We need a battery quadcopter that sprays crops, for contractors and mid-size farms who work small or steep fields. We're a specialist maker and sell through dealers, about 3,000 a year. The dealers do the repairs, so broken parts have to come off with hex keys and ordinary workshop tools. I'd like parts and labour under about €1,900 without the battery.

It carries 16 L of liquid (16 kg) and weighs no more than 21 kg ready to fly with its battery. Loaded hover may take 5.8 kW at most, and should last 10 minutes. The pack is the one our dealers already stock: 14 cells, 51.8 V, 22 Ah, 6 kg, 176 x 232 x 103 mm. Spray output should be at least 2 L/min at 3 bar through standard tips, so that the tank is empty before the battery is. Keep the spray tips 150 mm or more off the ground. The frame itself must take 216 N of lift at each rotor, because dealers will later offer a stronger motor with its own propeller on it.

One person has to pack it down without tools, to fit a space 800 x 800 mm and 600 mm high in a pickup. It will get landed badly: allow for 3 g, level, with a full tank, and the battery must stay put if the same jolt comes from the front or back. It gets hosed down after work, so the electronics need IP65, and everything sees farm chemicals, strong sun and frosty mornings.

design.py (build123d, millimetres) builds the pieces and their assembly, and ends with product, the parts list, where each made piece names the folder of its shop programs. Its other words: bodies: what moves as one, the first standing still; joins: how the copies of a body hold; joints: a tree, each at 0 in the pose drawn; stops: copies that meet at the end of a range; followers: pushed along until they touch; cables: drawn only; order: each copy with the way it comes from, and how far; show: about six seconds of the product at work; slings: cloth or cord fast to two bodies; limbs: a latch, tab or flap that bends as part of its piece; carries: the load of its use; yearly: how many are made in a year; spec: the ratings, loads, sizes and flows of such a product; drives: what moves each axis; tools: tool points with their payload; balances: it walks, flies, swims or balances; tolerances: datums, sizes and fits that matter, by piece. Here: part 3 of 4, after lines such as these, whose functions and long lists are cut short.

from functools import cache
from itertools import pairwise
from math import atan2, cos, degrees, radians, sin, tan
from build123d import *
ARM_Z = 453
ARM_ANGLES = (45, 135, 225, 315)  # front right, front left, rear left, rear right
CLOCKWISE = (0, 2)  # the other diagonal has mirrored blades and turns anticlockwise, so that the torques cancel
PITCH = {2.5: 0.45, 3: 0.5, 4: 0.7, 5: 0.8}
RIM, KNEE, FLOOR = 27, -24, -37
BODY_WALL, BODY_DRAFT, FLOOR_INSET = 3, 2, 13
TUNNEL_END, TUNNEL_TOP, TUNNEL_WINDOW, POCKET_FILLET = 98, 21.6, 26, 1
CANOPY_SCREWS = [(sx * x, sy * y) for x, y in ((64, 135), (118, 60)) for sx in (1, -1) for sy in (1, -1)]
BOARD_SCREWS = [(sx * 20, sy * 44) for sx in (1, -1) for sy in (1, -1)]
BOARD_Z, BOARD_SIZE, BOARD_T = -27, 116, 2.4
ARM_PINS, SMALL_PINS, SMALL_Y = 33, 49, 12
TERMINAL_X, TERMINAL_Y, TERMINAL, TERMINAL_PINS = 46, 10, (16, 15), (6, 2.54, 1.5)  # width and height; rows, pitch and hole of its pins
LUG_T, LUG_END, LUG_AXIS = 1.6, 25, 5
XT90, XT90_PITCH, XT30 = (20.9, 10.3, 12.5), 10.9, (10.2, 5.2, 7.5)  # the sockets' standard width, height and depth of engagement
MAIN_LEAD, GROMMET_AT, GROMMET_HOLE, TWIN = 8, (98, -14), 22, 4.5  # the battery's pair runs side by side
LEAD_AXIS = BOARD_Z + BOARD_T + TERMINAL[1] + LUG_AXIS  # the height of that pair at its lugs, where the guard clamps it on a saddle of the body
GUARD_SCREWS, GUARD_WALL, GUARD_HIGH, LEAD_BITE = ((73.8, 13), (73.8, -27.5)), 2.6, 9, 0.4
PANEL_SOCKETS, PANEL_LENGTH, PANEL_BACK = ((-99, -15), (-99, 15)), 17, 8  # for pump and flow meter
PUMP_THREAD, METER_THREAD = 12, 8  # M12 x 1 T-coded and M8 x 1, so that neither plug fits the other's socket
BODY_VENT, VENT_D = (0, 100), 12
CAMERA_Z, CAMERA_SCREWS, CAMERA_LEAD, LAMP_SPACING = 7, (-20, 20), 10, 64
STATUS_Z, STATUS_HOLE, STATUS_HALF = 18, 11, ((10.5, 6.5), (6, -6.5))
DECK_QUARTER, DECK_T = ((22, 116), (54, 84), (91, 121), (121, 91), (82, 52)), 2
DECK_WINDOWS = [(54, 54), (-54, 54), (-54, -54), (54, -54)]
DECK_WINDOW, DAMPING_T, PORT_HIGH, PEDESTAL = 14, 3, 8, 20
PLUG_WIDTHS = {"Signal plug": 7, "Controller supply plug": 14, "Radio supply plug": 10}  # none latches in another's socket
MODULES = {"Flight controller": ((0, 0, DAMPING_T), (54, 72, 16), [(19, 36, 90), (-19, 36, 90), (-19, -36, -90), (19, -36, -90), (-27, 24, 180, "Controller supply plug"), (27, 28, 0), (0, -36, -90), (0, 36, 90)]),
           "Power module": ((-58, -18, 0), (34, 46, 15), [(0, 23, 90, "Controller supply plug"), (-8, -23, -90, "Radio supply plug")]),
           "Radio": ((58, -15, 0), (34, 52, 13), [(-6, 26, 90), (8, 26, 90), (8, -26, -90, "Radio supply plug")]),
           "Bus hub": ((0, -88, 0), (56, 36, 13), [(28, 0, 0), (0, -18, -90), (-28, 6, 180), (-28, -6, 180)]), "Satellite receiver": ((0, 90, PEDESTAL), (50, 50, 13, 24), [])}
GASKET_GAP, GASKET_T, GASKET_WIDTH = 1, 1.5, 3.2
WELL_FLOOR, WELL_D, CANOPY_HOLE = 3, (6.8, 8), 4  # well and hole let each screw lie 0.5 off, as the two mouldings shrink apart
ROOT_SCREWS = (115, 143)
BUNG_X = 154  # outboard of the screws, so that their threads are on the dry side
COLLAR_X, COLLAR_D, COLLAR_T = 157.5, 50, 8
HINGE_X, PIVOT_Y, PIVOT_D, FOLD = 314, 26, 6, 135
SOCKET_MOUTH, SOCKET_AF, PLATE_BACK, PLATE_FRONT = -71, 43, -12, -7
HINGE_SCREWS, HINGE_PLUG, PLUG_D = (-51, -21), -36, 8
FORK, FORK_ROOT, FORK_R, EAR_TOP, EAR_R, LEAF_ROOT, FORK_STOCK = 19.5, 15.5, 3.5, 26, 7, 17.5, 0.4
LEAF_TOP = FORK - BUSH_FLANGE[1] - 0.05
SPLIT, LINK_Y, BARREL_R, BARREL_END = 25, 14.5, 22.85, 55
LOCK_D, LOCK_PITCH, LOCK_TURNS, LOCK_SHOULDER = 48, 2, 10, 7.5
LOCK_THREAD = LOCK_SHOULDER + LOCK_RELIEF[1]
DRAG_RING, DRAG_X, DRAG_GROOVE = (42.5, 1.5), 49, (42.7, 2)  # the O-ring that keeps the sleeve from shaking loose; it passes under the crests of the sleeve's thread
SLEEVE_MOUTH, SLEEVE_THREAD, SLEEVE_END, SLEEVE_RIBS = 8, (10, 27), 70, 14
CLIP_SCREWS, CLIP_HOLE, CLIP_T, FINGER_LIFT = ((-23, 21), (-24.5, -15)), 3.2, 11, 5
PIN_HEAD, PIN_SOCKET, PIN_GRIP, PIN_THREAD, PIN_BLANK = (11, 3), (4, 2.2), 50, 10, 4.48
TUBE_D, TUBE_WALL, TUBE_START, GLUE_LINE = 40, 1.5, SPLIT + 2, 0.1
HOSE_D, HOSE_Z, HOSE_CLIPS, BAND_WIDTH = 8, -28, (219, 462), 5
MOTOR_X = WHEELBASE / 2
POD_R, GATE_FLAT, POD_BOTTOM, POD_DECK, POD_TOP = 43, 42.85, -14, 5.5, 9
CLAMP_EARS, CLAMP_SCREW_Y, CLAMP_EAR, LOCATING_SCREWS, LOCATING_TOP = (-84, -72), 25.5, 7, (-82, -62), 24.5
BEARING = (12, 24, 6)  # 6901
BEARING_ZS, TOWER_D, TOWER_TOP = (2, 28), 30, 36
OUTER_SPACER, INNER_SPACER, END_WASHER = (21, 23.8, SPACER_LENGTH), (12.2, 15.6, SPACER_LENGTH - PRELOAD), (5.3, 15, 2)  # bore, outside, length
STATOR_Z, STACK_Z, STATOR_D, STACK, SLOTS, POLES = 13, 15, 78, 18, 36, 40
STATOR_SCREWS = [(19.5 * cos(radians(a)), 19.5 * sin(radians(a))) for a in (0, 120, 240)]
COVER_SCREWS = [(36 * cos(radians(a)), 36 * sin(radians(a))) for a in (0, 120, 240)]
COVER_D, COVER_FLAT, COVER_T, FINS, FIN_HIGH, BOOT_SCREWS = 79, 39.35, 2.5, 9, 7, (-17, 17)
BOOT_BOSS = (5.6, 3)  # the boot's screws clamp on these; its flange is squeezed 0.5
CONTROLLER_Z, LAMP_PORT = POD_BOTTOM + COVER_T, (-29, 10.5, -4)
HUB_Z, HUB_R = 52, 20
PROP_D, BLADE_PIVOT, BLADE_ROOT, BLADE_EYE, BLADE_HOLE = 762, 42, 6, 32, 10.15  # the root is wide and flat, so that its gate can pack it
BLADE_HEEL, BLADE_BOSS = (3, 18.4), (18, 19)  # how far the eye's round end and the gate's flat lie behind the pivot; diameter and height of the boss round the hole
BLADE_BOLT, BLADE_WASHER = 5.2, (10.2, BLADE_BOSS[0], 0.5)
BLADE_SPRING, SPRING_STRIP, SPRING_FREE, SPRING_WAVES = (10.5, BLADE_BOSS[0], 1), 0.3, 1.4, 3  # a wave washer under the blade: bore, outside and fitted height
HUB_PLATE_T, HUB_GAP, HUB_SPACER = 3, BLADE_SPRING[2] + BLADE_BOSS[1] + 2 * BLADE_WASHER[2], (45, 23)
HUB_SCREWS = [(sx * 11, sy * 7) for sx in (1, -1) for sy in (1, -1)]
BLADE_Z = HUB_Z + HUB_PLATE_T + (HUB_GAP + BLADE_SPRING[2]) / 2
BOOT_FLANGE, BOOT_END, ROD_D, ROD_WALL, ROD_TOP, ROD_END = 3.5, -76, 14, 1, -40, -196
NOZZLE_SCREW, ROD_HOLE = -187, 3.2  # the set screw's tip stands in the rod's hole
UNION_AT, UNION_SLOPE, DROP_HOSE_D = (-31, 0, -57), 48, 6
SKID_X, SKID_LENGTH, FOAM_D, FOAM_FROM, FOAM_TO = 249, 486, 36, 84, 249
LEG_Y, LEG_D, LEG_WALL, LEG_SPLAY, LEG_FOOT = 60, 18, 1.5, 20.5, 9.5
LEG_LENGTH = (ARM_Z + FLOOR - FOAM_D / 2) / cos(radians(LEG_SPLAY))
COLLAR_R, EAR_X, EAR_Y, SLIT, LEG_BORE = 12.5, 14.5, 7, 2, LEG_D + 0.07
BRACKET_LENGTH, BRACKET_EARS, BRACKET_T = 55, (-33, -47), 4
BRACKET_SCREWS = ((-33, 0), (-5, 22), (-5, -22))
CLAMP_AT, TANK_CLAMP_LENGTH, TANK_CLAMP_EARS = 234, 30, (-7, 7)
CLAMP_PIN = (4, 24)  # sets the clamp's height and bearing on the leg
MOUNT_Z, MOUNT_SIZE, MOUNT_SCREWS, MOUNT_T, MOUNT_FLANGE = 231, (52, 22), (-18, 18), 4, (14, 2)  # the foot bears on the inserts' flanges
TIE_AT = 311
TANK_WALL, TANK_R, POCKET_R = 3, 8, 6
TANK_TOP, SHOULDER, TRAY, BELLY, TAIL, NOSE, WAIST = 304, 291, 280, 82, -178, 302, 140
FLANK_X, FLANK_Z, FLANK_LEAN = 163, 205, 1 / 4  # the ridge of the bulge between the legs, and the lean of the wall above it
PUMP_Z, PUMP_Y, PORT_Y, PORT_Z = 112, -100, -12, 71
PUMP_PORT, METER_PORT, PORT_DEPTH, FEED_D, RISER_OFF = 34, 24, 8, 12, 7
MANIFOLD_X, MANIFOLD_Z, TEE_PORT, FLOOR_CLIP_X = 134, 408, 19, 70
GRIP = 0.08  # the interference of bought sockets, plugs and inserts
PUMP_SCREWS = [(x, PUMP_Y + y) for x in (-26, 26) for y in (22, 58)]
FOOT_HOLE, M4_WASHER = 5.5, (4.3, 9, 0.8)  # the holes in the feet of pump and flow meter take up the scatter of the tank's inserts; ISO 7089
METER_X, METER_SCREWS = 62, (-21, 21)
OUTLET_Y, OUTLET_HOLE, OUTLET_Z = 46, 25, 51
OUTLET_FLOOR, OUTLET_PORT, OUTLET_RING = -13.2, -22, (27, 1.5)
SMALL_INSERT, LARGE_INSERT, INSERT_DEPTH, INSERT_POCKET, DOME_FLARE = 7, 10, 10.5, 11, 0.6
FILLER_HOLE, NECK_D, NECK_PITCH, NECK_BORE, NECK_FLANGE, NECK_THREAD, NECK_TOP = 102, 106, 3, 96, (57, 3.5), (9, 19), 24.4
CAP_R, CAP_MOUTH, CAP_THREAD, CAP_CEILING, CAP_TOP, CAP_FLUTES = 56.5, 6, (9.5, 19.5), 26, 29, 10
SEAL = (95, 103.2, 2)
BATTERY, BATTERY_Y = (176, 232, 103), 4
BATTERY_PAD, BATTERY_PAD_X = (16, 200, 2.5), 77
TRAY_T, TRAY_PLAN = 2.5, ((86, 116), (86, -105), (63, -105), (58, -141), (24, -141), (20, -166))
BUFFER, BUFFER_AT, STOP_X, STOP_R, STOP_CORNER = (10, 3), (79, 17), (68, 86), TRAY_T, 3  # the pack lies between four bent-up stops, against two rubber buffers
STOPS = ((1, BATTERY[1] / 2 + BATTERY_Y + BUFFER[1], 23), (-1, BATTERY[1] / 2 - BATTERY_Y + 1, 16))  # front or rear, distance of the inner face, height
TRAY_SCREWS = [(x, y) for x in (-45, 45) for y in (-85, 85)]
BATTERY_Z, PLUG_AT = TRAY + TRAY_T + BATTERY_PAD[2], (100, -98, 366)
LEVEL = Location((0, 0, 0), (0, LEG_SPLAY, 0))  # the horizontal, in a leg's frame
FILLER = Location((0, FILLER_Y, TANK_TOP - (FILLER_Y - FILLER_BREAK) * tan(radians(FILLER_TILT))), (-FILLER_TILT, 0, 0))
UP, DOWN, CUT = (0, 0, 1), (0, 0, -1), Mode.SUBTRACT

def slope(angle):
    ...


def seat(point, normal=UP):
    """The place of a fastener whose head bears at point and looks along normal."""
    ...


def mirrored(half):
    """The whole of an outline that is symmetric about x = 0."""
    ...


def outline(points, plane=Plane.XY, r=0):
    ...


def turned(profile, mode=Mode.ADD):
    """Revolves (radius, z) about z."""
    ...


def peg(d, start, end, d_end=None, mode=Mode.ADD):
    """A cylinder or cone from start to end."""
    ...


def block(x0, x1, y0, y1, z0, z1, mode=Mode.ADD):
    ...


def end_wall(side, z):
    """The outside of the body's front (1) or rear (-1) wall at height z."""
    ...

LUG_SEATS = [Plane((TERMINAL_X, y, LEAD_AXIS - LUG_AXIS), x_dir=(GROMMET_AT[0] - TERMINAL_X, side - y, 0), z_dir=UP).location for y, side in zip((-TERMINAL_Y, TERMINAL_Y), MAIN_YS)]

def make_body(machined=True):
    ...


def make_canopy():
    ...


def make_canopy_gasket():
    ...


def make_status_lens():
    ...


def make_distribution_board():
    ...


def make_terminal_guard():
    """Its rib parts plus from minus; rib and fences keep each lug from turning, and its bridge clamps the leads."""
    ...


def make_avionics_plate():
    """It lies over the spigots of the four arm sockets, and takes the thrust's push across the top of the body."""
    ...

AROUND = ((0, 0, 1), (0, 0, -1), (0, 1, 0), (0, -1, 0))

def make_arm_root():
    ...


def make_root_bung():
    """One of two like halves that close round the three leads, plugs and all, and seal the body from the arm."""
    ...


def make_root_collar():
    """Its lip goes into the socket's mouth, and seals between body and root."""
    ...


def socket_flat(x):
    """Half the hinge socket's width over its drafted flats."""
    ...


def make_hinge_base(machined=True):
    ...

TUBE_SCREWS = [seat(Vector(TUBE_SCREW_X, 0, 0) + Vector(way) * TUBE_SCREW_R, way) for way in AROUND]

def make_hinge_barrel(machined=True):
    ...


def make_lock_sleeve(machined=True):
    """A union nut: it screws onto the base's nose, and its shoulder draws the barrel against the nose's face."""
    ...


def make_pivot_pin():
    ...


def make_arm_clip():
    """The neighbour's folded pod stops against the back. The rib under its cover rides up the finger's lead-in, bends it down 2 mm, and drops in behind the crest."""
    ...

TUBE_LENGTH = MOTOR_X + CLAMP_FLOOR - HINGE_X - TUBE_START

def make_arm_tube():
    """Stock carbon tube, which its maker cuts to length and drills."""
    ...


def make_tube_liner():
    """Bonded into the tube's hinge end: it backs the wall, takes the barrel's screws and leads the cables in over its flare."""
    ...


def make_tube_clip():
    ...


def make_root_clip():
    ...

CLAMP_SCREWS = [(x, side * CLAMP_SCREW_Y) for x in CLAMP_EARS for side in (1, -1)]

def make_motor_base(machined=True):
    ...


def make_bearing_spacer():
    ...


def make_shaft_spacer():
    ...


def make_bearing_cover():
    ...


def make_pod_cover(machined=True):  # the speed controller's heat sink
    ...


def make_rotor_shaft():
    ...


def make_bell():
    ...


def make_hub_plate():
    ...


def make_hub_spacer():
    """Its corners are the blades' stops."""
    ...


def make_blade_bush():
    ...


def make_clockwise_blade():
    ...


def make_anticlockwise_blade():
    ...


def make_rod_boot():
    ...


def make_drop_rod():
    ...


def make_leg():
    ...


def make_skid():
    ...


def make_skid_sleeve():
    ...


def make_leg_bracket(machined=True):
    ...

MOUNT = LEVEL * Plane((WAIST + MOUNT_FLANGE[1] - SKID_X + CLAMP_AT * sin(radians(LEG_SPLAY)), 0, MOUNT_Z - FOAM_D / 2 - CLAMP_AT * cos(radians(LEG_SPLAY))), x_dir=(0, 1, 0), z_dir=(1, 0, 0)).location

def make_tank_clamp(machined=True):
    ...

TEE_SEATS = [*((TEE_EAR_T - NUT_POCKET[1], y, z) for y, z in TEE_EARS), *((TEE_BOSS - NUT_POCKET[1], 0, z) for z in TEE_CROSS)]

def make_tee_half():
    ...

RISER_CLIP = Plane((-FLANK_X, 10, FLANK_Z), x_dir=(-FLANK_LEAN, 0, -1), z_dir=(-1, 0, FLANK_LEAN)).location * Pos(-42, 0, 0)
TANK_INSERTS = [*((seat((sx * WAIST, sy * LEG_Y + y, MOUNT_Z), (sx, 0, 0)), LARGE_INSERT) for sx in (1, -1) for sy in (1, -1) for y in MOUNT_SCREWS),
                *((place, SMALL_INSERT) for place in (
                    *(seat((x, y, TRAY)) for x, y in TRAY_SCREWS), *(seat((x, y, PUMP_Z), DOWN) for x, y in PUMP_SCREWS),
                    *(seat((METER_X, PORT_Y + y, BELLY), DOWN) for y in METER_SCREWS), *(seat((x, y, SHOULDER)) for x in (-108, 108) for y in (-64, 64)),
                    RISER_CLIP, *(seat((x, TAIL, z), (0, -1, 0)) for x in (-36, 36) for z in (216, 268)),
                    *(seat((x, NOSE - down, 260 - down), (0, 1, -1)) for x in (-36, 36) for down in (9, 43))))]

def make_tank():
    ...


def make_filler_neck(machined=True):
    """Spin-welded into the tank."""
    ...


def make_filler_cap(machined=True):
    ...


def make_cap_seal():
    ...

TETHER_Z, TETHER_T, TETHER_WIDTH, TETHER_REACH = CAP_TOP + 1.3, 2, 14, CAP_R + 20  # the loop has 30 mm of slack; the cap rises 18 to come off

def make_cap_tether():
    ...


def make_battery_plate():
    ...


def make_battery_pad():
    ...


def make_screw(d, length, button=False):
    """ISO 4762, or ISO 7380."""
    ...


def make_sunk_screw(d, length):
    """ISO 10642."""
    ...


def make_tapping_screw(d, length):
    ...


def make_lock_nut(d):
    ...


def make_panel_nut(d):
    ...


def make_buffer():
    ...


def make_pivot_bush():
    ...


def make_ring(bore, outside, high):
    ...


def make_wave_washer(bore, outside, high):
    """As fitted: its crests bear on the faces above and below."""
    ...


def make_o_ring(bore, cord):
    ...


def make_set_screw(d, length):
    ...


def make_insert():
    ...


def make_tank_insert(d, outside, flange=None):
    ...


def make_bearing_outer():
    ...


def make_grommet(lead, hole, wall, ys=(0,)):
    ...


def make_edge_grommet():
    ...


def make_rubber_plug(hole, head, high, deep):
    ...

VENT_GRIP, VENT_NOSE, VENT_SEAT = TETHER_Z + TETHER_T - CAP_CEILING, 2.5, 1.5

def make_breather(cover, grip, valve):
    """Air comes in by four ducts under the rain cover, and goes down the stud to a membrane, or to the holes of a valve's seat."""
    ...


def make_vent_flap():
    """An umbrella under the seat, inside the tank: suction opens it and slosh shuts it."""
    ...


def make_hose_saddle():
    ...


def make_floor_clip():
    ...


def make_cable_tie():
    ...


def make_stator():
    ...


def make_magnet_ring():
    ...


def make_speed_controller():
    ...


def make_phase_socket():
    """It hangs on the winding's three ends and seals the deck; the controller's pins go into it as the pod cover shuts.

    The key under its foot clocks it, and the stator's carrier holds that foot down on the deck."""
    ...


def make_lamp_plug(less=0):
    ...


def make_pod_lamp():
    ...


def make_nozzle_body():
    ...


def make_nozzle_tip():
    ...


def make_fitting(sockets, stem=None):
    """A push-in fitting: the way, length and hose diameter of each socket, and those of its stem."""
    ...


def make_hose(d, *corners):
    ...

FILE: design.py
def make_pump():
    axis, port = -24, PORT_Z - PUMP_Z
    with BuildPart() as pump:
        block(-31, 31, 14, 66, -3, 0)
        block(-26, 26, 0, 14, -8, -3)
        for x in (-9, 9):  # screws of the end cover
            peg(9, (x, 0, axis), (x, -2, axis))
            peg(4, (x, -0.5, axis), (x, -2, axis), mode=CUT)
        with BuildSketch(Plane.XZ):
            Polygon(*mirrored([(23, axis + 21), (19.5, axis - 19)]), align=None)
            fillet(vertices(), 5)
        extrude(amount=-8)
        peg(40, (0, 8, axis), (0, 68, axis))
        block(-9, 9, 14, 66, -8, -2)
        with BuildSketch(Plane.XZ.offset(-68)):
            with Locations((0, -27)):
                RectangleRounded(46, 46, 6)
        extrude(amount=-40)
        block(-14, 14, 108, 118, -44, -14)
        peg(14, (0, 99, -50), (0, 99, -54))  # cap of the relief valve, which opens from outlet to inlet
        peg(17, (-PUMP_PORT, PORT_Y - PUMP_Y, port), (PUMP_PORT, PORT_Y - PUMP_Y, port))
        peg(FEED_D - GRIP, (-PUMP_PORT, PORT_Y - PUMP_Y, port), (PUMP_PORT, PORT_Y - PUMP_Y, port), mode=CUT)
        peg(33, (0, 14, axis), (0, 60, axis), mode=CUT)
        peg(8.06, (0, 2, axis), (0, 76, axis), mode=CUT)
        peg(19, (0, 76, axis), (0, 90, axis), mode=CUT)
        for x, y in PUMP_SCREWS:
            peg(FOOT_HOLE, (x, y - PUMP_Y, -3), (x, y - PUMP_Y, 0), mode=CUT)
    return pump.part


def make_pump_rotor():
    with BuildPart() as rotor:
        peg(8, (0, 2.5, 0), (0, 84, 0))
        peg(32, (0, 14.1, 0), (0, 59.9, 0))
        peg(14, (1.5, 78, 0), (1.5, 88, 0))
    return rotor.part


def make_flow_meter():
    port = PORT_Z - BELLY
    with BuildPart() as meter:
        with BuildSketch():
            SlotCenterToCenter(METER_SCREWS[1] - METER_SCREWS[0], 10, rotation=90)
            with Locations(*((0, y) for y in METER_SCREWS)):
                Circle(FOOT_HOLE / 2, mode=CUT)
        extrude(amount=-3)
        peg(32, (0, 0, 0), (0, 0, -22))
        peg(17, (-METER_PORT, 0, port), (METER_PORT, 0, port))
        peg(FEED_D - GRIP, (-METER_PORT, 0, port), (METER_PORT, 0, port), mode=CUT)
    return meter.part


def make_outlet_boss():
    with BuildPart() as boss:
        turned([(10, TANK_WALL), (OUTLET_HOLE / 2 - 0.1, TANK_WALL), (OUTLET_HOLE / 2 - 0.1, 0), (20, 0), (20, -3), (18, -3), (18, -12), (10, -12)])
    return boss.part


def make_strainer():
    with BuildPart() as strainer:
        turned([(9.2, OUTLET_FLOOR), (OUTLET_RING[0] / 2, OUTLET_FLOOR), (OUTLET_RING[0] / 2, -12), (9.9, -12), (9.9, 26), (0, 26), (0, 25.3), (9.2, 25.3)])
        with Locations((0, 0, 13)):
            with PolarLocations(9, 6):
                block(-2, 2, -2.5, 2.5, -9, 9, CUT)
    return strainer.part


def make_outlet_cap():
    with BuildPart() as cap:
        with BuildSketch(Plane.XY.offset(-3.5)):
            RegularPolygon(22, 12)
        extrude(amount=-13.5)
        peg(28, (0, 0, -17), (0, 0, OUTLET_PORT), 21)
        peg(36, (0, 0, -3.5), (0, 0, OUTLET_FLOOR), mode=CUT)
        peg(13.16, (0, 0, OUTLET_FLOOR), (0, 0, OUTLET_PORT), mode=CUT)  # G1/4
    return cap.part


def make_battery():
    wide, long, high = BATTERY
    with BuildPart() as battery:
        with BuildSketch(Plane.YZ):
            with Locations((0, high / 2)):
                RectangleRounded(long - 6, high - 6, 8)
        extrude(amount=wide / 2 - 15, both=True)
        for side in (1, -1):
            with BuildSketch(Plane.YZ.offset(side * (wide / 2 - 15))):
                with Locations((0, high / 2)):
                    RectangleRounded(long, high, 6)
            extrude(amount=side * 15)
        chamfer(faces().sort_by(Axis.X)[0].edges() + faces().sort_by(Axis.X)[-1].edges(), 4)
        with BuildSketch(Plane.XZ.offset(3 - long / 2)):  # ribs on the front
            with Locations((0, 37), (0, 59), (0, 81)):
                Rectangle(wide - 32, 2)
            with Locations((-34, 39), (34, 39)):
                Rectangle(80, 2, rotation=42)
                Rectangle(80, 2, rotation=-42)
            for side in (1, -1):
                with Locations((side * 64, 67)):
                    Rectangle(22, 2, rotation=side * 45)
        extrude(amount=-1.5)
        with BuildSketch(Plane.XZ.offset(long / 2)):  # finger recess under the rear panel
            Polygon(*mirrored([(24, 17), (32, 0)]), align=None)
        extrude(amount=-12, mode=CUT)
        block(-52, 48, 2 - long / 2, 4 - long / 2, 19, 81)  # panel, button and charge lamps at the rear
        peg(9, (-40, 3 - long / 2, 65), (-40, 0.5 - long / 2, 65))
        with Locations(*((60, 0, z) for z in (39, 49, 59, 69))):
            peg(4, (0, 4 - long / 2, 0), (0, 2 - long / 2, 0))
        with Locations((PLUG_AT[0], PLUG_AT[1] - BATTERY_Y, PLUG_AT[2] - BATTERY_Z)):
            block(wide / 2 - PLUG_AT[0] - 5, 10, 0, 20, -16, 16)
            block(GRIP / 2 - 6, 6 - GRIP / 2, 0, 16.5, -13, 13, CUT)
    return battery.part


def make_battery_plug():
    with BuildPart() as plug:
        with BuildSketch(Plane.XZ):
            RectangleRounded(19, 31, 7)
        extrude(amount=22)
        block(-6, 6, 0, 16, -13, 13)
    return plug.part


def make_battery_strap():
    wide, high = BATTERY[0], BATTERY_Z + BATTERY[2] - TRAY
    with BuildPart() as strap:
        with BuildSketch(Plane.XZ):
            with Locations((0, high / 2)):
                RectangleRounded(wide + 3, high + 3, 2.5)
                RectangleRounded(wide, high, 1, mode=CUT)
        extrude(amount=19, both=True)
    return strap.part


def with_plug(socket):
    return (*socket, "Signal plug")[:4]


def make_module(wide, long, high, corner=4, sockets=(), z=0):
    with BuildPart() as module:
        with BuildSketch():
            RectangleRounded(wide, long, corner)
        extrude(amount=high)
        chamfer(faces().sort_by(Axis.Z)[-1].edges(), min(1, high / 4))
        for x, y, angle, plug in map(with_plug, sockets):
            add(Pos(x, y, PORT_HIGH - z) * Rot(0, 0, angle) * make_signal_plug(PLUG_WIDTHS[plug] - GRIP), mode=CUT)
    return module.part


def make_pedestal():
    with BuildPart() as pedestal:
        turned([(3, 0), (15, 0), (15, 2), (5, 2), (5, PEDESTAL - 2), (15, PEDESTAL - 2), (15, PEDESTAL), (3, PEDESTAL)])
    return pedestal.part


def make_signal_plug(wide):
    with BuildPart() as plug:
        block(-3, 4, -wide / 2, wide / 2, -2, 2)
        block(-3, 4, -1, 1, 2, 2.6)
    return plug.part


def power_nose(wide, high, deep):
    """The keyed nose of an XT90 or XT30 pair; x runs outward from the socket's pins."""
    w, h = wide / 2 - 1, high - 1
    with BuildPart() as nose:
        extrude(outline([(w, 1), (w, h), (1.5 - w, h), (-w, h - 1.5), (-w, 2.5), (1.5 - w, 1)], Plane.YZ.offset(deep)), deep, dir=(1, 0, 0))
    return nose.part


def make_power_socket(wide, high, deep):
    with BuildPart() as socket:
        block(-2, deep, -wide / 2, wide / 2, 0, high)
        add(power_nose(wide, high, deep))
    return socket.part


def make_power_plug(wide, high, deep):
    with BuildPart() as plug:
        block(deep, 3 * deep, -wide / 2, wide / 2, 0.1, high)
        add(power_nose(wide - 0.04, high, deep), mode=CUT)
    return plug.part


def make_terminal():
    wide, high = TERMINAL
    with BuildPart() as terminal:
        Box(wide, wide, high, align=(Align.CENTER, Align.CENTER, Align.MIN))
        peg(8, (0, 0, 2), (0, 0, high), mode=CUT)
    return terminal.part


def make_ring_lug():
    with BuildPart() as lug:
        peg(15, (0, 0, 0), (0, 0, LUG_T))
        block(0, 13, -4.5, 4.5, 0, LUG_T)
        peg(2 * LUG_AXIS, (11, 0, LUG_AXIS), (LUG_END, 0, LUG_AXIS))
        peg(8.4, (0, 0, 0), (0, 0, LUG_T), mode=CUT)
    return lug.part


def make_panel_socket(d):
    """It goes in from inside with its leads on; its thread looks along z and takes both nut and plug."""
    with BuildPart() as socket:
        peg(d + 5, (0, 0, -PANEL_BACK), (0, 0, 0))
        peg(d, (0, 0, 0), (0, 0, PANEL_LENGTH))
    return socket.part


PANEL_PLUG = (PANEL_LENGTH - 6, PANEL_LENGTH + 28)  # mouth and tail


def make_panel_plug(d):
    (mouth, tail), r = PANEL_PLUG, d / 2
    with BuildPart() as plug:
        turned([(r, mouth), (r + 1.5, mouth), (r + 1.5, mouth + 11), (r + 0.5, mouth + 12), (r + 0.5, tail - 10), (d / 3, tail), (0, tail), (0, PANEL_LENGTH), (r, PANEL_LENGTH)])
    return plug.part


def make_camera():
    with BuildPart() as camera:
        with BuildSketch():
            Polygon(*mirrored([(18, 16), (24, 7), (LAMP_SPACING / 2, 7), (LAMP_SPACING / 2, -13)]), align=None)
            with Locations((-LAMP_SPACING / 2, 0), (LAMP_SPACING / 2, 0)):  # the lamps' round housings
                SlotOverall(26, 24, rotation=90)
        extrude(amount=26)
        chamfer(faces().sort_by(Axis.Z)[-1].edges(), 1.5)
        with Locations((-LAMP_SPACING / 2, -1), (LAMP_SPACING / 2, -1)):
            peg(17, (0, 0, 23), (0, 0, 26), mode=CUT)
        peg(17, (0, -2, 26), (0, -2, 31))
        peg(12, (0, -2, 28), (0, -2, 31), mode=CUT)
        with Locations(*((x, 0) for x in CAMERA_SCREWS)):
            peg(3, (0, 0, 0), (0, 0, 8), mode=CUT)
    return camera.part


def make_lens(d):
    with BuildPart() as lens:
        with BuildSketch(Plane.XZ):
            with BuildLine():
                Polyline((0, 3.6), (0, 0), (d / 2, 0), (d / 2, 2.4))
                TangentArc((0, 3.6), (d / 2, 2.4), tangent=(1, 0))
            make_face()
        revolve(axis=Axis.Z)
    return lens.part


# ---------------------------------------------------------------- places

BODY = Pos(0, 0, ARM_Z)
CANOPY = Pos(0, 0, ARM_Z + RIM + GASKET_GAP)
DECK = Pos(0, 0, ARM_Z + TUNNEL_TOP)
CAMERA, STATUS = BODY * end_wall(1, CAMERA_Z), BODY * end_wall(-1, STATUS_Z)

ARMS = [BODY * Rot(0, 0, angle) for angle in ARM_ANGLES]
HINGES = [arm * Pos(HINGE_X, 0, 0) for arm in ARMS]
PODS = [arm * Pos(MOTOR_X, 0, 0) for arm in ARMS]
PROPS = [pod * Rot(0, 0, 90) for pod in PODS]
BLADES = [[prop * Rot(0, 0, angle) * Pos(BLADE_PIVOT, 0, BLADE_Z) for angle in (0, 180)] for prop in PROPS]
BUSH_SEATS = [place * Pos(0, 0, HUB_Z + HUB_PLATE_T - BLADE_Z) for pair in BLADES for place in pair]
BOOT_SEATS = [pod * seat((0, y, POD_BOTTOM - BOOT_BOSS[1]), DOWN) for pod in PODS for y in BOOT_SCREWS]
UNIONS = [pod * Pos(UNION_AT) * Rot(0, UNION_SLOPE, 0) for pod in PODS]
SKIDS = [Rot(0, 0, angle) * Pos(SKID_X, 0, FOAM_D / 2) for angle in (0, 180)]
SKID_ENDS = [skid * Rot(angle, 0, 0) for skid in SKIDS for angle in (-90, 90)]
LEGS = [skid * Pos(0, y, 0) * Rot(0, -LEG_SPLAY, 0) for skid in SKIDS for y in (LEG_Y, -LEG_Y)]
BRACKETS = [leg * Pos(0, 0, LEG_LENGTH) for leg in LEGS]
CLAMPS = [leg * Pos(0, 0, CLAMP_AT) for leg in LEGS]
PUMP, METER, OUTLET = Pos(0, PUMP_Y, PUMP_Z), Pos(METER_X, PORT_Y, BELLY), Pos(0, OUTLET_Y, BELLY)
PUMP_SEATS = [seat((x, y, PUMP_Z - 3), DOWN) for x, y in PUMP_SCREWS] + [METER * seat((0, y, -3), DOWN) for y in METER_SCREWS]
TRAY_SEATS = [Pos(x, y, TRAY + TRAY_T) for x, y in TRAY_SCREWS]
OUTLET_ELBOW, METER_ELBOW, PUMP_REDUCER = Pos(0, OUTLET_Y, OUTLET_Z), Pos(METER_X + METER_PORT + 9, PORT_Y, PORT_Z), Pos(-PUMP_PORT - 9, PORT_Y, PORT_Z)
SIDE_TEES = [Pos(x, 0, MANIFOLD_Z) for x in (MANIFOLD_X, -MANIFOLD_X)]
BOARD_TOP = BODY * Pos(0, 0, BOARD_Z + BOARD_T)
ARM_SOCKETS = [BOARD_TOP * Rot(0, 0, angle) * Pos(ARM_PINS, 0, 0) for angle in ARM_ANGLES]
SMALL_SOCKETS = [BOARD_TOP * Pos(-SMALL_PINS, y, 0) * Rot(0, 0, 180) for y in (SMALL_Y, -SMALL_Y)]  # pump, power module
TERMINALS = [BOARD_TOP * Pos(TERMINAL_X, y, 0) for y in (-TERMINAL_Y, TERMINAL_Y)]  # plus, minus
LUGS = [BODY * lug for lug in LUG_SEATS]
BODY_INSERTS = [BODY * Pos(x, y, z) for points, z in ((CANOPY_SCREWS, RIM), (BOARD_SCREWS, BOARD_Z), (GUARD_SCREWS, LEAD_AXIS)) for x, y in points]
PANELS = [BODY * seat((x, y, FLOOR + BODY_WALL), DOWN) for x, y in PANEL_SOCKETS]  # pump, flow meter
CAP_VENT = FILLER * Pos(0, 0, TETHER_Z + TETHER_T)
PORTS = {name: [DECK * Pos(u + x, v + y, DECK_T + PORT_HIGH) * Rot(0, 0, angle) for x, y, angle, *_ in sockets] for name, ((u, v, _), _, sockets) in MODULES.items()}
PLUGGED = {plug: [(name, port) for name in MODULES for port, socket in zip(PORTS[name], MODULES[name][2]) if with_plug(socket)[3] == plug] for plug in PLUG_WIDTHS}
HUB_TOP = HUB_Z + 2 * HUB_PLATE_T + HUB_GAP

TO_OUTLET = Vector(0, OUTLET_Y - PORT_Y, OUTLET_Z - PORT_Z).normalized()
UNION_SOCKETS = (((-1, 0, 0), 14, HOSE_D), ((1, 0, 0), 14, DROP_HOSE_D))
HOSE_END = TEE_PORT - PORT_DEPTH  # from the middle of a tee


def up_the_flank(y, off, x):
    """A way over the ridge of the tank's left flank and on up its slope as far as x, standing off by so much."""
    ridge = FLANK_X + off * (1 + FLANK_LEAN ** 2) ** 0.5
    return (-ridge, y, FLANK_Z), (x, y, FLANK_Z + (ridge + x) / FLANK_LEAN)


RISER_PATH = (PUMP_REDUCER.position - (HOSE_END, 0, 0), (4 - FLANK_X, PORT_Y, PORT_Z), *up_the_flank(0, RISER_OFF, -MANIFOLD_X), (-MANIFOLD_X, 0, MANIFOLD_Z - HOSE_END))


def hose_sockets(*ways):
    return [(way, TEE_PORT, HOSE_D) for way in ways]


def module(name):
    (x, y, z), size, sockets = MODULES[name]
    return DECK * Pos(x, y, DECK_T + z) * make_module(*size, sockets=sockets, z=z)


if __name__ == "__main__":
    m3x6, m3x8, m3x14 = make_screw(3, 6, True), make_screw(3, 8), make_screw(3, 14)
    m4x8, m4x10, m5x12, m5x35 = make_screw(4, 8, True), make_screw(4, 10, True), make_screw(5, 12, True), make_screw(5, 35, True)
    m3_nut, m5_nut, m4_washer, insert = make_lock_nut(3), make_lock_nut(5), make_ring(*M4_WASHER), make_insert()
    meter_elbow, union_at = METER_ELBOW.position, Vector(UNION_AT)
    drop_hose = make_hose(DROP_HOSE_D, union_at + Vector(6, 0, 0).rotate(Axis.Y, UNION_SLOPE), (0, 0, union_at.Z + union_at.X * slope(UNION_SLOPE)), (0, 0, ROD_END - PORT_DEPTH))
    inserts = {LARGE_INSERT: make_tank_insert(5, LARGE_INSERT + GRIP, MOUNT_FLANGE), SMALL_INSERT: make_tank_insert(4, SMALL_INSERT + GRIP)}

    def copies(piece, places):
        return [place * piece for place in places]

    def plugs(name):
        return copies(make_signal_plug(PLUG_WIDTHS[name]), [port for _, port in PLUGGED[name]])

    assembly = Compound(children=[
        BODY * make_body(),  # Body-1
        CANOPY * make_canopy(),  # Canopy-1
        Pos(0, 0, ARM_Z + RIM) * make_canopy_gasket(),  # Canopy gasket-1
        *copies(insert, BODY_INSERTS),  # Body insert
        *copies(make_screw(3, 10, True), [CANOPY * Pos(x, y, WELL_FLOOR) for x, y in CANOPY_SCREWS]),  # Canopy screw
        BODY * Pos(*GROMMET_AT, FLOOR) * make_grommet(MAIN_LEAD, GROMMET_HOLE, BODY_WALL, (TWIN, -TWIN)),  # Battery grommet-1
        BODY * seat((*BODY_VENT, FLOOR), DOWN) * make_breather(17, BODY_WALL, valve=False),  # Body vent-1
        PANELS[0] * make_panel_socket(PUMP_THREAD),  # Panel socket-1
        PANELS[0] * Pos(0, 0, BODY_WALL) * make_panel_nut(PUMP_THREAD),  # Panel nut-1
        PANELS[0] * make_panel_plug(PUMP_THREAD),  # Panel plug-1
        PANELS[1] * make_panel_socket(METER_THREAD),  # Meter socket-1
        PANELS[1] * Pos(0, 0, BODY_WALL) * make_panel_nut(METER_THREAD),  # Meter nut-1
        PANELS[1] * make_panel_plug(METER_THREAD),  # Meter plug-1
        BODY * Pos(0, 0, BOARD_Z) * make_distribution_board(),  # Distribution board-1
        *copies(make_power_socket(*XT90), ARM_SOCKETS),  # Arm socket
        *copies(make_power_plug(*XT90), ARM_SOCKETS),  # Arm plug
        *copies(make_power_socket(*XT30), SMALL_SOCKETS),  # Small socket
        *copies(make_power_plug(*XT30), SMALL_SOCKETS),  # Small plug
        *copies(make_terminal(), TERMINALS),  # Battery terminal
        *copies(make_ring_lug(), LUGS),  # Ring lug
        *copies(make_screw(8, 12, True), [place * Pos(0, 0, LUG_T) for place in LUGS]),  # Terminal screw
        BODY * make_terminal_guard(),  # Terminal guard-1
        *copies(m3x14, [BODY * Pos(x, y, LEAD_AXIS + GUARD_HIGH) for x, y in GUARD_SCREWS]),  # Guard screw
        *copies(m3x8, [BOARD_TOP * Pos(x, y) for x, y in BOARD_SCREWS]),  # Board screw
        DECK * make_avionics_plate(),  # Avionics plate-1
        *copies(m4x10, [arm * Pos(x, 0, TUNNEL_TOP + DECK_T) for arm in ARMS for x in ROOT_SCREWS]),  # Plate screw
        *copies(make_grommet(9, DECK_WINDOW, DECK_T), [DECK * Pos(x, y) for x, y in DECK_WINDOWS]),  # Plate grommet
        DECK * Pos(0, 0, DECK_T) * make_module(50, 66, DAMPING_T),  # Damping pad-1
        module("Flight controller"),  # Flight controller-1
        module("Power module"),  # Power module-1
        module("Radio"),  # Radio-1
        DECK * Pos(*MODULES["Satellite receiver"][0][:2], DECK_T) * make_pedestal(),  # Compass pedestal-1
        module("Satellite receiver"),  # Satellite receiver-1
        module("Bus hub"),  # Bus hub-1
        *plugs("Signal plug"),  # Signal plug
        *plugs("Controller supply plug"),  # Controller supply plug
        *plugs("Radio supply plug"),  # Radio supply plug
        CAMERA * make_camera(),  # Camera-1
        CAMERA * Pos(0, -2, 28) * make_lens(12),  # Camera lens-1
        *copies(make_lens(17), [CAMERA * Pos(x, -1, 23) for x in (-LAMP_SPACING / 2, LAMP_SPACING / 2)]),  # Headlamp
        *copies(m3x8, [CAMERA * seat((x, 0, -BODY_WALL), DOWN) for x in CAMERA_SCREWS]),  # Camera screw
        STATUS * make_status_lens(),  # Status lens-1
        STATUS * Pos(0, 0, -BODY_WALL) * Rot(0, 180, 0) * make_module(24, 15, 7, 2),  # Status lamp-1
        *copies(make_arm_root(), ARMS),  # Arm root
        *copies(make_root_collar(), [arm * Pos(COLLAR_X, 0, 0) for arm in ARMS]),  # Root collar
        *copies(m4x8, [arm * seat((x, 0, -TUNNEL_TOP), DOWN) for arm in ARMS for x in ROOT_SCREWS]),  # Root screw
        *copies(make_root_bung(), [arm * Pos(BUNG_X, 0, 0) * Rot(0, angle, 0) for arm in ARMS for angle in (0, 180)]),  # Root bung
        *copies(make_root_clip(), [arm * Pos(HOSE_CLIPS[0], 0, 0) for arm in ARMS]),  # Root clip
        *copies(make_hinge_base(), HINGES),  # Hinge base
        *copies(m4x8, [hinge * seat(Vector(x, 0, 0) + Vector(way) * socket_flat(x + 3.5), way) for hinge in HINGES for way in AROUND for x in HINGE_SCREWS]),  # Hinge screw
        *copies(make_rubber_plug(PLUG_D, 11, 1.6, 3), [hinge * Pos(HINGE_PLUG, 0, socket_flat(HINGE_PLUG + 5)) for hinge in HINGES]),  # Hinge plug
        *copies(make_arm_clip(), HINGES),  # Arm clip
        *copies(make_tapping_screw(2.9, 13), [hinge * seat((PLATE_BACK, y, z), (-1, 0, 0)) for hinge in HINGES for y, z in CLIP_SCREWS]),  # Clip screw
        *copies(make_pivot_pin(), [hinge * Pos(0, PIVOT_Y, EAR_TOP) for hinge in HINGES]),  # Pivot pin
        *copies(m5_nut, [hinge * seat((0, PIVOT_Y, -EAR_TOP), DOWN) for hinge in HINGES]),  # Pivot nut
        *copies(make_pivot_bush(), [hinge * seat((0, PIVOT_Y, way * LEAF_TOP), (0, 0, way)) for hinge in HINGES for way in (1, -1)]),  # Pivot bush
        *copies(make_edge_grommet(), [hinge * seat((PLATE_FRONT, 0, 0), (1, 0, 0)) for hinge in HINGES]),  # Hinge grommet
        *copies(make_hinge_barrel(), HINGES),  # Hinge barrel
        *copies(make_o_ring(*DRAG_RING), [hinge * seat((DRAG_X, 0, 0), (1, 0, 0)) for hinge in HINGES]),  # Drag ring
        *copies(make_lock_sleeve(), HINGES),  # Lock sleeve
        *copies(make_arm_tube(), [hinge * Pos(TUBE_START, 0, 0) for hinge in HINGES]),  # Arm tube
        *copies(make_tube_liner(), [hinge * Pos(TUBE_START, 0, 0) for hinge in HINGES]),  # Tube liner
        *copies(make_sunk_screw(3, 8), [hinge * place for hinge in HINGES for place in TUBE_SCREWS]),  # Tube screw
        *copies(make_tube_clip(), [arm * Pos(HOSE_CLIPS[1], 0, 0) for arm in ARMS]),  # Tube clip
        *copies(make_motor_base(), PODS),  # Motor base
        *copies(m3x14, [pod * Pos(x, y, CLAMP_EAR) for pod in PODS for x, y in CLAMP_SCREWS]),  # Clamp screw
        *copies(m4x8, [pod * Pos(x, 0, LOCATING_TOP) for pod in PODS for x in LOCATING_SCREWS]),  # Locating screw
        *copies(make_bearing_outer(), [pod * Pos(0, 0, z) for pod in PODS for z in BEARING_ZS]),  # Bearing outer ring
        *copies(make_ring(BEARING[0], 15.8, BEARING[2]), [pod * Pos(0, 0, z) for pod in PODS for z in BEARING_ZS]),  # Bearing inner ring
        *copies(make_bearing_spacer(), [pod * Pos(0, 0, BEARING_ZS[0] + BEARING[2]) for pod in PODS]),  # Bearing spacer
        *copies(make_shaft_spacer(), [pod * Pos(0, 0, BEARING_ZS[0] + BEARING[2]) for pod in PODS]),  # Shaft spacer
        *copies(make_bearing_cover(), [pod * Pos(0, 0, BEARING_ZS[0]) for pod in PODS]),  # Bearing cover
        *copies(m3x6, [pod * seat((x, y, BEARING_ZS[0] - 2), DOWN) for pod in PODS for x, y in STATOR_SCREWS]),  # Bearing cover screw
        *copies(make_stator(), PODS),  # Stator
        *copies(m3x8, [pod * Pos(x, y, STATOR_Z + 3) for pod in PODS for x, y in STATOR_SCREWS]),  # Stator screw
        *copies(make_magnet_ring(), PODS),  # Magnet ring
        *copies(make_bell(), PROPS),  # Bell
        *copies(make_rotor_shaft(), PODS),  # Rotor shaft
        *copies(make_ring(*END_WASHER), [pod * seat((0, 0, BEARING_ZS[0]), DOWN) for pod in PODS]),  # Shaft washer
        *copies(m5x12, [pod * seat((0, 0, BEARING_ZS[0] - END_WASHER[2]), DOWN) for pod in PODS]),  # Shaft screw
        *copies(make_phase_socket(), PODS),  # Phase socket
        *copies(make_lamp_plug(), [pod * Pos(LAMP_PORT) for pod in PODS]),  # Lamp plug
        *copies(make_speed_controller(), [pod * Pos(0, 0, CONTROLLER_Z) for pod in PODS]),  # Speed controller
        *copies(make_pod_cover(), [pod * Pos(0, 0, POD_BOTTOM) for pod in PODS]),  # Pod cover
        *copies(make_screw(3, 8, True), [pod * seat((x, y, POD_BOTTOM), DOWN) for pod in PODS for x, y in COVER_SCREWS]),  # Pod cover screw
        *copies(make_pod_lamp(), PODS),  # Pod lamp
        *copies(make_hub_plate(), [prop * Pos(0, 0, z) for prop in PROPS for z in (HUB_Z, HUB_TOP - HUB_PLATE_T)]),  # Hub plate
        *copies(make_hub_spacer(), [prop * Pos(0, 0, HUB_Z + HUB_PLATE_T) for prop in PROPS]),  # Hub spacer
        *copies(make_screw(3, 35), [prop * Pos(x, y, HUB_TOP) for prop in PROPS for x, y in HUB_SCREWS]),  # Hub screw
        *copies(make_clockwise_blade(), [place for k, pair in enumerate(BLADES) if k in CLOCKWISE for place in pair]),  # Clockwise blade
        *copies(make_anticlockwise_blade(), [place for k, pair in enumerate(BLADES) if k not in CLOCKWISE for place in pair]),  # Anticlockwise blade
        *copies(make_blade_bush(), BUSH_SEATS),  # Blade bush
        *copies(make_wave_washer(*BLADE_SPRING), BUSH_SEATS),  # Blade wave washer
        *copies(make_ring(*BLADE_WASHER), [place * seat((0, 0, way * BLADE_BOSS[1] / 2), (0, 0, way)) for pair in BLADES for place in pair for way in (-1, 1)]),  # Blade washer
        *copies(m5x35, [place * Pos(0, 0, HUB_TOP - BLADE_Z) for pair in BLADES for place in pair]),  # Blade bolt
        *copies(m5_nut, [place * seat((0, 0, HUB_Z - BLADE_Z), DOWN) for pair in BLADES for place in pair]),  # Blade nut
        *copies(make_rod_boot(), PODS),  # Rod boot
        *copies(make_ring(3.2, 9, 0.8), BOOT_SEATS),  # Boot washer
        *copies(make_screw(3, 5, True), [place * Pos(0, 0, 0.8) for place in BOOT_SEATS]),  # Boot screw
        *copies(make_drop_rod(), PODS),  # Drop rod
        *copies(make_nozzle_body(), PODS),  # Nozzle body
        *copies(make_set_screw(3, 8), [pod * seat((-ROD_D / 2 - 6, 0, NOZZLE_SCREW), (-1, 0, 0)) for pod in PODS]),  # Nozzle screw
        *copies(make_nozzle_tip(), PODS),  # Nozzle tip
        *copies(drop_hose, PODS),  # Drop hose
        *copies(make_fitting(UNION_SOCKETS), UNIONS),  # Hose union
        *copies(make_ring(HOSE_D + 0.2, HOSE_D + 4, 2.5), [union * seat(Vector(way) * length, way) for union in UNIONS for way, length, _ in UNION_SOCKETS]),  # Union collet
        *copies(make_leg_bracket(), BRACKETS),  # Leg bracket
        *copies(make_tapping_screw(4.2, 16), [bracket * LEVEL * seat((x, y, max(abs(y) - 4, 0) / 64 - BRACKET_T), DOWN) for bracket in BRACKETS for x, y in BRACKET_SCREWS]),  # Bracket screw
        *copies(make_leg(), LEGS),  # Leg
        *copies(make_tank_clamp(), CLAMPS),  # Tank clamp
        *copies(m3x14, [place * seat((EAR_X, -EAR_Y, z), (0, -1, 0)) for places, ears in ((BRACKETS, BRACKET_EARS), (CLAMPS, TANK_CLAMP_EARS)) for place in places for z in ears]),  # Collar screw
        *copies(make_ring(2.4, CLAMP_PIN[0] + GRIP, CLAMP_PIN[1]), [clamp * seat((0, -CLAMP_PIN[1] / 2, 0), (0, 1, 0)) for clamp in CLAMPS]),  # Clamp pin
        *copies(m5x12, [clamp * MOUNT * Pos(x, 0, MOUNT_T + 0.14) for clamp in CLAMPS for x in MOUNT_SCREWS]),  # Tank screw
        *copies(make_cable_tie(), [LEGS[k] * Pos(0, 0, TIE_AT) for k in (0, 3)]),  # Cable tie
        *copies(make_tee_half(), [leg * Rot(0, 0, angle) for leg in LEGS for angle in (0, 180)]),  # Tee half
        *copies(m3x14, [leg * seat(point, (1, 0, 0)) for leg in LEGS for point in TEE_SEATS[:2]]),  # Tee screw
        *copies(make_screw(3, 30), [leg * seat(point, (1, 0, 0)) for leg in LEGS for point in TEE_SEATS[2:]]),  # Tee cross screw
        *copies(m3_nut, [leg * Plane((-x, y, z), x_dir=UP, z_dir=(-1, 0, 0)).location for leg in LEGS for x, y, z in TEE_SEATS]),  # Tee nut
        *copies(make_skid(), [skid * Rot(0, -LEG_SPLAY, 0) for skid in SKIDS]),  # Skid
        *copies(make_skid_sleeve(), [end * Pos(0, 0, FOAM_FROM) for end in SKID_ENDS]),  # Skid sleeve
        Pos(0, 0, 0) * make_tank(),  # Tank-1
        *copies(inserts[LARGE_INSERT], [place for place, d in TANK_INSERTS if d == LARGE_INSERT]),  # Mount insert
        *copies(inserts[SMALL_INSERT], [place for place, d in TANK_INSERTS if d == SMALL_INSERT]),  # Tank insert
        FILLER * make_filler_neck(),  # Filler neck-1
        FILLER * make_filler_cap(),  # Filler cap-1
        FILLER * Pos(0, 0, CAP_CEILING - SEAL[2]) * make_cap_seal(),  # Cap seal-1
        FILLER * make_cap_tether(),  # Cap tether-1
        CAP_VENT * make_breather(27, VENT_GRIP, valve=True),  # Cap vent-1
        CAP_VENT * Pos(0, 0, -VENT_GRIP - VENT_NOSE) * make_vent_flap(),  # Vent flap-1
        OUTLET * make_outlet_boss(),  # Outlet boss-1
        OUTLET * make_strainer(),  # Strainer-1
        OUTLET * Pos(0, 0, OUTLET_FLOOR + 0.6) * make_o_ring(*OUTLET_RING),  # Outlet seal-1
        OUTLET * make_outlet_cap(),  # Outlet cap-1
        OUTLET_ELBOW * make_fitting([((1, 0, 0), 21, FEED_D)], (UP, 17.5, 13.16)),  # Outlet elbow-1
        OUTLET_ELBOW * seat((21, 0, 0), (1, 0, 0)) * make_ring(FEED_D + 0.2, FEED_D + 4, 2.5),  # Outlet collet-1
        METER * make_flow_meter(),  # Flow meter-1
        METER_ELBOW * make_fitting([(TO_OUTLET, 21, FEED_D)], ((-1, 0, 0), 9 + PORT_DEPTH, FEED_D)),  # Meter elbow-1
        Pos(0, 0, 0) * make_hose(FEED_D, (13, OUTLET_Y, OUTLET_Z), (meter_elbow.X, OUTLET_Y, OUTLET_Z), meter_elbow + TO_OUTLET * 13),  # Suction hose-1
        seat((PUMP_PORT - PORT_DEPTH, PORT_Y, PORT_Z), (1, 0, 0)) * make_ring(FEED_D - 3, FEED_D, METER_X - METER_PORT - PUMP_PORT + 2 * PORT_DEPTH),  # Pump nipple-1
        PUMP * make_pump(),  # Pump-1
        PUMP * Pos(0, 0, -24) * make_pump_rotor(),  # Pump rotor-1
        PUMP_REDUCER * make_fitting(hose_sockets((-1, 0, 0)), ((1, 0, 0), 9 + PORT_DEPTH, FEED_D)),  # Pump reducer-1
        Pos(0, 0, 0) * make_hose(HOSE_D, *RISER_PATH),  # Riser-1
        SIDE_TEES[0] * make_fitting(hose_sockets((0, 1, 0), (0, -1, 0), (-1, 0, 0))),  # Right tee-1
        SIDE_TEES[1] * make_fitting(hose_sockets((0, 1, 0), (0, -1, 0), (1, 0, 0), DOWN)),  # Left tee-1
        SIDE_TEES[1] * seat((HOSE_END, 0, 0), (1, 0, 0)) * make_ring(HOSE_D - 2, HOSE_D, 2 * (MANIFOLD_X - HOSE_END)),  # Cross hose-1
        *copies(make_floor_clip(), [Pos(x, 0, MANIFOLD_Z) for x in (-FLOOR_CLIP_X, FLOOR_CLIP_X)]),  # Floor clip
        RISER_CLIP * make_hose_saddle(),  # Hose saddle-1
        RISER_CLIP * Pos(0, 0, 2) * m4x10,  # Saddle screw-1
        *copies(m4_washer, PUMP_SEATS),  # Pump washer
        *copies(m4x10, [place * Pos(0, 0, M4_WASHER[2]) for place in PUMP_SEATS]),  # Pump screw
        Pos(0, 0, TRAY) * make_battery_plate(),  # Battery plate-1
        *copies(m4_washer, TRAY_SEATS),  # Tray washer
        *copies(m4x10, [place * Pos(0, 0, M4_WASHER[2]) for place in TRAY_SEATS]),  # Tray screw
        *copies(make_battery_pad(), [Pos(x, BATTERY_Y, TRAY + TRAY_T) * Rot(0, 0, 90) for x in (BATTERY_PAD_X, -BATTERY_PAD_X)]),  # Battery pad
        *copies(make_buffer(), [seat((x, STOPS[0][1], TRAY + BUFFER_AT[1]), (0, 1, 0)) for x in (BUFFER_AT[0], -BUFFER_AT[0])]),  # Battery buffer
        Pos(0, BATTERY_Y, BATTERY_Z) * make_battery(),  # Battery-1
        Pos(0, 0, TRAY) * make_battery_strap(),  # Battery strap-1
        Pos(PLUG_AT) * make_battery_plug(),  # Battery plug-1
    ])


# ---------------------------------------------------------------- the product

def at(place, *point):
    return [round(v, 2) for v in (place * Pos(*point)).position]


def toward(place, *way):
    return [round(v, 4) for v in (place * Pos(*Vector(way).normalized())).position - place.position]


def of(name, k, each=1):
    """The copies of a piece that belong to the k-th arm or leg."""
    return [f"{name}-{k * each + n + 1}" for n in range(each)]


def one(name, k):
    return f"{name}-{k % 4 + 1}"


def put(names, way, travel=60, **words):
    return {"put": [names] if isinstance(names, str) else names, "from": list(way), "travel": travel, **words}


def group(name, first, *steps):
    return {"group": name, "steps": [{"put": [first] if isinstance(first, str) else first}, *steps]}


def made(material, finish, **words):
    return {"material": material, "finish": finish, **words}


def thread(male, d, pitch, start, end):
    return {"male": male, "d": d, "pitch": pitch, "from": list(start), "to": list(end)}


def ordered(name, standard):
    """Fasteners are stainless; those through the body's skin seal, and those without a lock nut have a locking patch."""
    if name in ("Canopy screw", "Camera screw", "Root screw"):
        return f"{standard} stainless with seal under the head and locking patch"
    if standard.startswith("ISO") and name.endswith("screw") and not name.startswith("Tee"):
        return f"{standard} stainless with locking patch"
    return f"{standard} stainless" if standard.startswith(("ISO", "TAPPING")) else standard


def blades_of(k):
    return of("Clockwise blade" if k in CLOCKWISE else "Anticlockwise blade", k // 2, 2)


YELLOW, IVORY, BLUE, BLACK, DARK, PAINT, ANODISED = "#c8961e plastic", "#e8e4d8 plastic", "#2a35c8 plastic", "#202123 plastic", "#2c2d30 plastic", "#333437 paint", "#37383b anodised"
NYLON, ALLOY, SHEET_ALLOY, DIE_CAST, EPDM = "PA6-GF30", "aluminium 6061-T6", "aluminium 5052-H32", "aluminium A380", "rubber EPDM"

MADE = {
    "Body": made(NYLON, DARK), "Canopy": made("ASA", "#f4f5f8 plastic"), "Canopy gasket": made("foam", "black rubber"), "Status lens": made("PC", "#4ce62a plastic"),
    "Distribution board": made("FR4", "green"), "Avionics plate": made(SHEET_ALLOY, ANODISED), "Root bung": made(EPDM, "black rubber"), "Terminal guard": made("PA6-GF30 V0", BLACK),
    "Arm root": made(ALLOY, ANODISED), "Root collar": made(EPDM, "black rubber"), "Root clip": made(EPDM, "black rubber"), "Tube clip": made(EPDM, "black rubber"),
    "Hinge barrel": made(DIE_CAST, PAINT), "Arm clip": made("PA6", DARK), "Tube liner": made(ALLOY, ANODISED),
    "Pivot pin": made("stainless steel 304", "stainless steel", threads=[thread(True, 5, PITCH[5], (0, 0, -PIN_GRIP - PITCH[5]), (0, 0, -PIN_GRIP - PIN_THREAD))]),
    "Hinge base": made(DIE_CAST, PAINT, threads=[thread(True, LOCK_D, LOCK_PITCH, (LOCK_THREAD, 0, 0), (SPLIT, 0, 0))]),
    "Lock sleeve": made(NYLON, DARK, threads=[thread(False, LOCK_D, LOCK_PITCH, (SLEEVE_THREAD[0], 0, 0), (SLEEVE_THREAD[1], 0, 0))]),
    "Motor base": made(DIE_CAST, PAINT), "Bearing spacer": made(ALLOY, "aluminium"), "Shaft spacer": made(ALLOY, "aluminium"), "Bearing cover": made(NYLON, BLACK), "Bell": made(ALLOY, ANODISED),
    "Rotor shaft": made("stainless steel 420", "stainless steel"), "Pod cover": made(DIE_CAST, PAINT), "Hub plate": made(ALLOY, ANODISED), "Hub spacer": made(NYLON, BLACK),
    "Clockwise blade": made(NYLON, DARK), "Anticlockwise blade": made(NYLON, DARK), "Rod boot": made(EPDM, "black rubber"), "Drop rod": made(ALLOY, ANODISED),
    "Leg bracket": made(DIE_CAST, PAINT), "Leg": made(ALLOY, ANODISED), "Tank clamp": made(DIE_CAST, PAINT), "Tee half": made(NYLON, DARK),
    "Skid": made(ALLOY, ANODISED), "Skid sleeve": made("foam", "black rubber"), "Tank": made("HDPE", "#ececec plastic"),
    "Filler neck": made("HDPE", "#ececec plastic", threads=[thread(True, NECK_D, NECK_PITCH, (0, 0, NECK_THREAD[0]), (0, 0, NECK_THREAD[1]))]),
    "Filler cap": made("PP", BLACK, threads=[thread(False, NECK_D, NECK_PITCH, (0, 0, CAP_THREAD[0]), (0, 0, CAP_THREAD[1]))]),
    "Cap seal": made(EPDM, "black rubber"), "Cap tether": made(EPDM, "black rubber"), "Battery plate": made(SHEET_ALLOY, "#1c1c1e paint"),
    "Battery pad": made(EPDM, "black rubber"), "Blade bush": made("stainless steel 303", "stainless steel"),
}
BEARING_NAME = "BEARING 6901 stainless with rubber seals (2RS), C3"
STANDARD = {
    "Body insert": "INSERT M3x6", "Canopy screw": "ISO7380 M3x10", "Board screw": "ISO4762 M3x8", "Plate screw": "ISO7380 M4x10", "Camera screw": "ISO4762 M3x8", "Root screw": "ISO7380 M4x8",
    "Hinge screw": "ISO7380 M4x8", "Clip screw": "TAPPING 2.9x13", "Pivot nut": "ISO7040 M5", "Tube screw": "ISO10642 M3x8", "Clamp screw": "ISO4762 M3x14", "Terminal screw": "ISO7380 M8x12",
    "Locating screw": "ISO7380 M4x8", "Bearing outer ring": BEARING_NAME, "Bearing inner ring": BEARING_NAME, "Bearing cover screw": "ISO7380 M3x6",
    "Stator screw": "ISO4762 M3x8", "Shaft screw": "ISO7380 M5x12", "Pod cover screw": "ISO7380 M3x8", "Hub screw": "ISO4762 M3x35",
    "Blade bolt": "ISO7380 M5x35", "Blade nut": "ISO7040 M5", "Boot screw": "ISO7380 M3x5", "Bracket screw": "TAPPING 4.2x16", "Collar screw": "ISO4762 M3x14",
    "Tank screw": "ISO7380 M5x12", "Tee screw": "ISO4762 M3x14", "Tee cross screw": "ISO4762 M3x30", "Tee nut": "ISO10511 M3", "Pump screw": "ISO7380 M4x10", "Tray screw": "ISO7380 M4x10",
    "Saddle screw": "ISO7380 M4x10", "Nozzle screw": "ISO4026 M3x8", "Drag ring": "ORING 42.5x1.5", "Outlet seal": "ORING 27x1.5",
    "Panel nut": "ISO4035 M12x1", "Meter nut": "ISO4035 M8x1", "Guard screw": "ISO4762 M3x14", "Battery buffer": "FOOT 10x3", "Pump washer": "ISO7089 M4", "Tray washer": "ISO7089 M4",
}
CAMERA_NAME, PUMP_NAME = "FPV camera with two LED lamps and mounting gasket, IP67, 12 V 8 W", "brushless motor with current-limited driver and diaphragm pump head, relief valve 4.5 bar, 14S 150 W, 5 L/min at 3.5 bar"
MOTOR_NAME, UNION_NAME, ELBOW_NAME = "frameless outrunner motor 7818, 110 rpm/V, 14S, 2.8 kW peak", "push-in reducing union 8-6", "push-in elbow 12 mm, G1/4"
VENT_NAME = "tank breather 12 mm with rain cover and inlet valve, opens at 3 mbar"
# what it is sold as, material, finish, grams
UNITS = {
    "Battery grommet": ("split sealing grommet, 22 mm hole, for two leads of 8 mm", EPDM, "black rubber", 2.5), "Hinge grommet": ("edge grommet, 28 mm hole, 25 mm bore", EPDM, "black rubber", 1.3),
    "Body vent": ("pressure vent 12 mm with PTFE membrane, IP67", EPDM, "black rubber", 1), "Compass pedestal": ("self-adhesive GNSS pedestal 20 mm", "PA6", BLACK, 4),
    "Panel socket": ("rear-mount panel socket M12 with leads, T-coded, 4 poles, 63 V 12 A, IP67", "brass", "zinc steel", 14), "Panel plug": ("moulded plug M12, T-coded, 4 poles, 63 V 12 A, IP67", "TPU", BLACK, 13),
    "Meter socket": ("rear-mount panel socket M8 with leads, 3 poles, 30 V 3 A, IP67", "brass", "zinc steel", 7), "Meter plug": ("moulded plug M8, 3 poles, 30 V 3 A, IP67", "TPU", BLACK, 6),
    "Arm tube": (f"roll-wrapped carbon tube 40 x 37 x {TUBE_LENGTH:g}", "carbon fibre", "#242527 plastic", 82),
    "Pivot bush": ("flanged polymer plain bush 6 x 8 x 6, flange 12 x 1", "PA6-GF30", DARK, 0.3), "Clamp pin": ("spring pin 4 x 24", "stainless spring steel 301", "stainless steel", 1.5),
    "Shaft washer": ("heavy washer DIN 7349 5.3 x 15 x 2", "stainless steel 304", "stainless steel", 2.4),
    "Phase socket": ("sealed and keyed blind-mate motor socket, three floating 4 mm contacts, 80 A", "PA6", BLACK, 6), "Lamp plug": ("sealed two-pole plug, 1.25 mm pitch", "PA6", BLACK, 0.1),
    "Plate grommet": ("open grommet, 14 mm hole, 9 mm bore", EPDM, "black rubber", 0.6),
    "Blade wave washer": (f"wave washer 10.5 x 18 x {SPRING_STRIP}, free height {SPRING_FREE}, 90 N at {BLADE_SPRING[2]} mm", "stainless spring steel 301", "stainless steel", 0.5),
    "Blade washer": ("nylon thrust washer 10.2 x 18 x 0.5", "PA6", BLACK, 0.15), "Boot washer": ("wide washer DIN 9021 3.2 x 9 x 0.8", "stainless steel 304", "stainless steel", 0.3),
    "Damping pad": ("damping foam tape 3 mm", "foam", "black rubber", 2), "Flight controller": ("agricultural flight controller with IMU and barometer, 5 V 5 W", "aluminium", "#3a3d44 paint", 87),
    "Power module": ("power module 14S to 5 V and 12 V, 40 W, with battery monitor", "aluminium", BLACK, 41), "Radio": ("radio and video link 2.4 GHz, 12 V 4 W", "ABS", BLACK, 45),
    "Satellite receiver": ("GNSS receiver with compass, 5 V 1 W", "ABS", BLACK, 45), "Bus hub": ("CAN bus hub, 5 V", "ABS", BLACK, 30),
    "Camera": (CAMERA_NAME, "ABS", DARK, 70), "Camera lens": (CAMERA_NAME, "glass", "#39406e plastic", 1), "Headlamp": (CAMERA_NAME, "PC", "#e6d36a plastic", 1),
    "Arm socket": ("socket XT90PW, 90 A", "PA6", YELLOW, 8), "Arm plug": ("plug XT90, 90 A", "PA6", YELLOW, 8), "Small socket": ("socket XT30PW-F, 15 A", "PA6", YELLOW, 1.5),
    "Small plug": ("plug XT30U-M, 15 A", "PA6", YELLOW, 1.5), "Battery terminal": ("board terminal M8, 16 x 16, 36 pins, 350 A", "brass", "zinc steel", 28), "Ring lug": ("ring lug 16 mm2 M8", "copper", "zinc steel", 9),
    "Signal plug": ("latching signal plug, 1.25 mm pitch", "PA6", IVORY, 0.2), "Controller supply plug": ("latching plug, 6 poles, 2 mm pitch, 3 A a contact", "PA6", IVORY, 0.5),
    "Radio supply plug": ("latching plug, 4 poles, 2 mm pitch, 3 A a contact", "PA6", IVORY, 0.4),
    "Suction hose": ("polyurethane hose 12 x 9", "TPU", "clear", 7), "Pump nipple": ("push-in double stem 12 mm", "acetal (POM)", BLACK, 1.5), "Drop hose": ("polyurethane hose 6 x 4.5", "TPU", "clear", 2.5),
    "Hose saddle": ("screw-on hose clip 8 mm", "PA6", "#ececec plastic", 1.2), "Floor clip": ("self-adhesive hose clip 8 mm", "PA6", BLACK, 0.8),
    "Riser": ("polyurethane hose 8 x 6 x 410", "TPU", "clear", 11), "Cross hose": ("polyurethane hose 8 x 6 x 246", "TPU", "clear", 6.5),
    "Status lamp": ("status LED module, 5 V 1 W", "ABS", BLACK, 5), "Hinge plug": ("blanking plug 8 mm", EPDM, "black rubber", 0.3),
    "Stator": (MOTOR_NAME, "electrical steel M270-35A", "copper", 440), "Magnet ring": (MOTOR_NAME, "steel", PAINT, 155),
    "Speed controller": ("field-oriented speed controller with leads, potted to IP67, 14S 80 A", "aluminium", "#1d4a2c plastic", 75), "Pod lamp": ("LED position lamp, potted, green, 12 V 1 W", "PC", "#4ce62a plastic", 4),
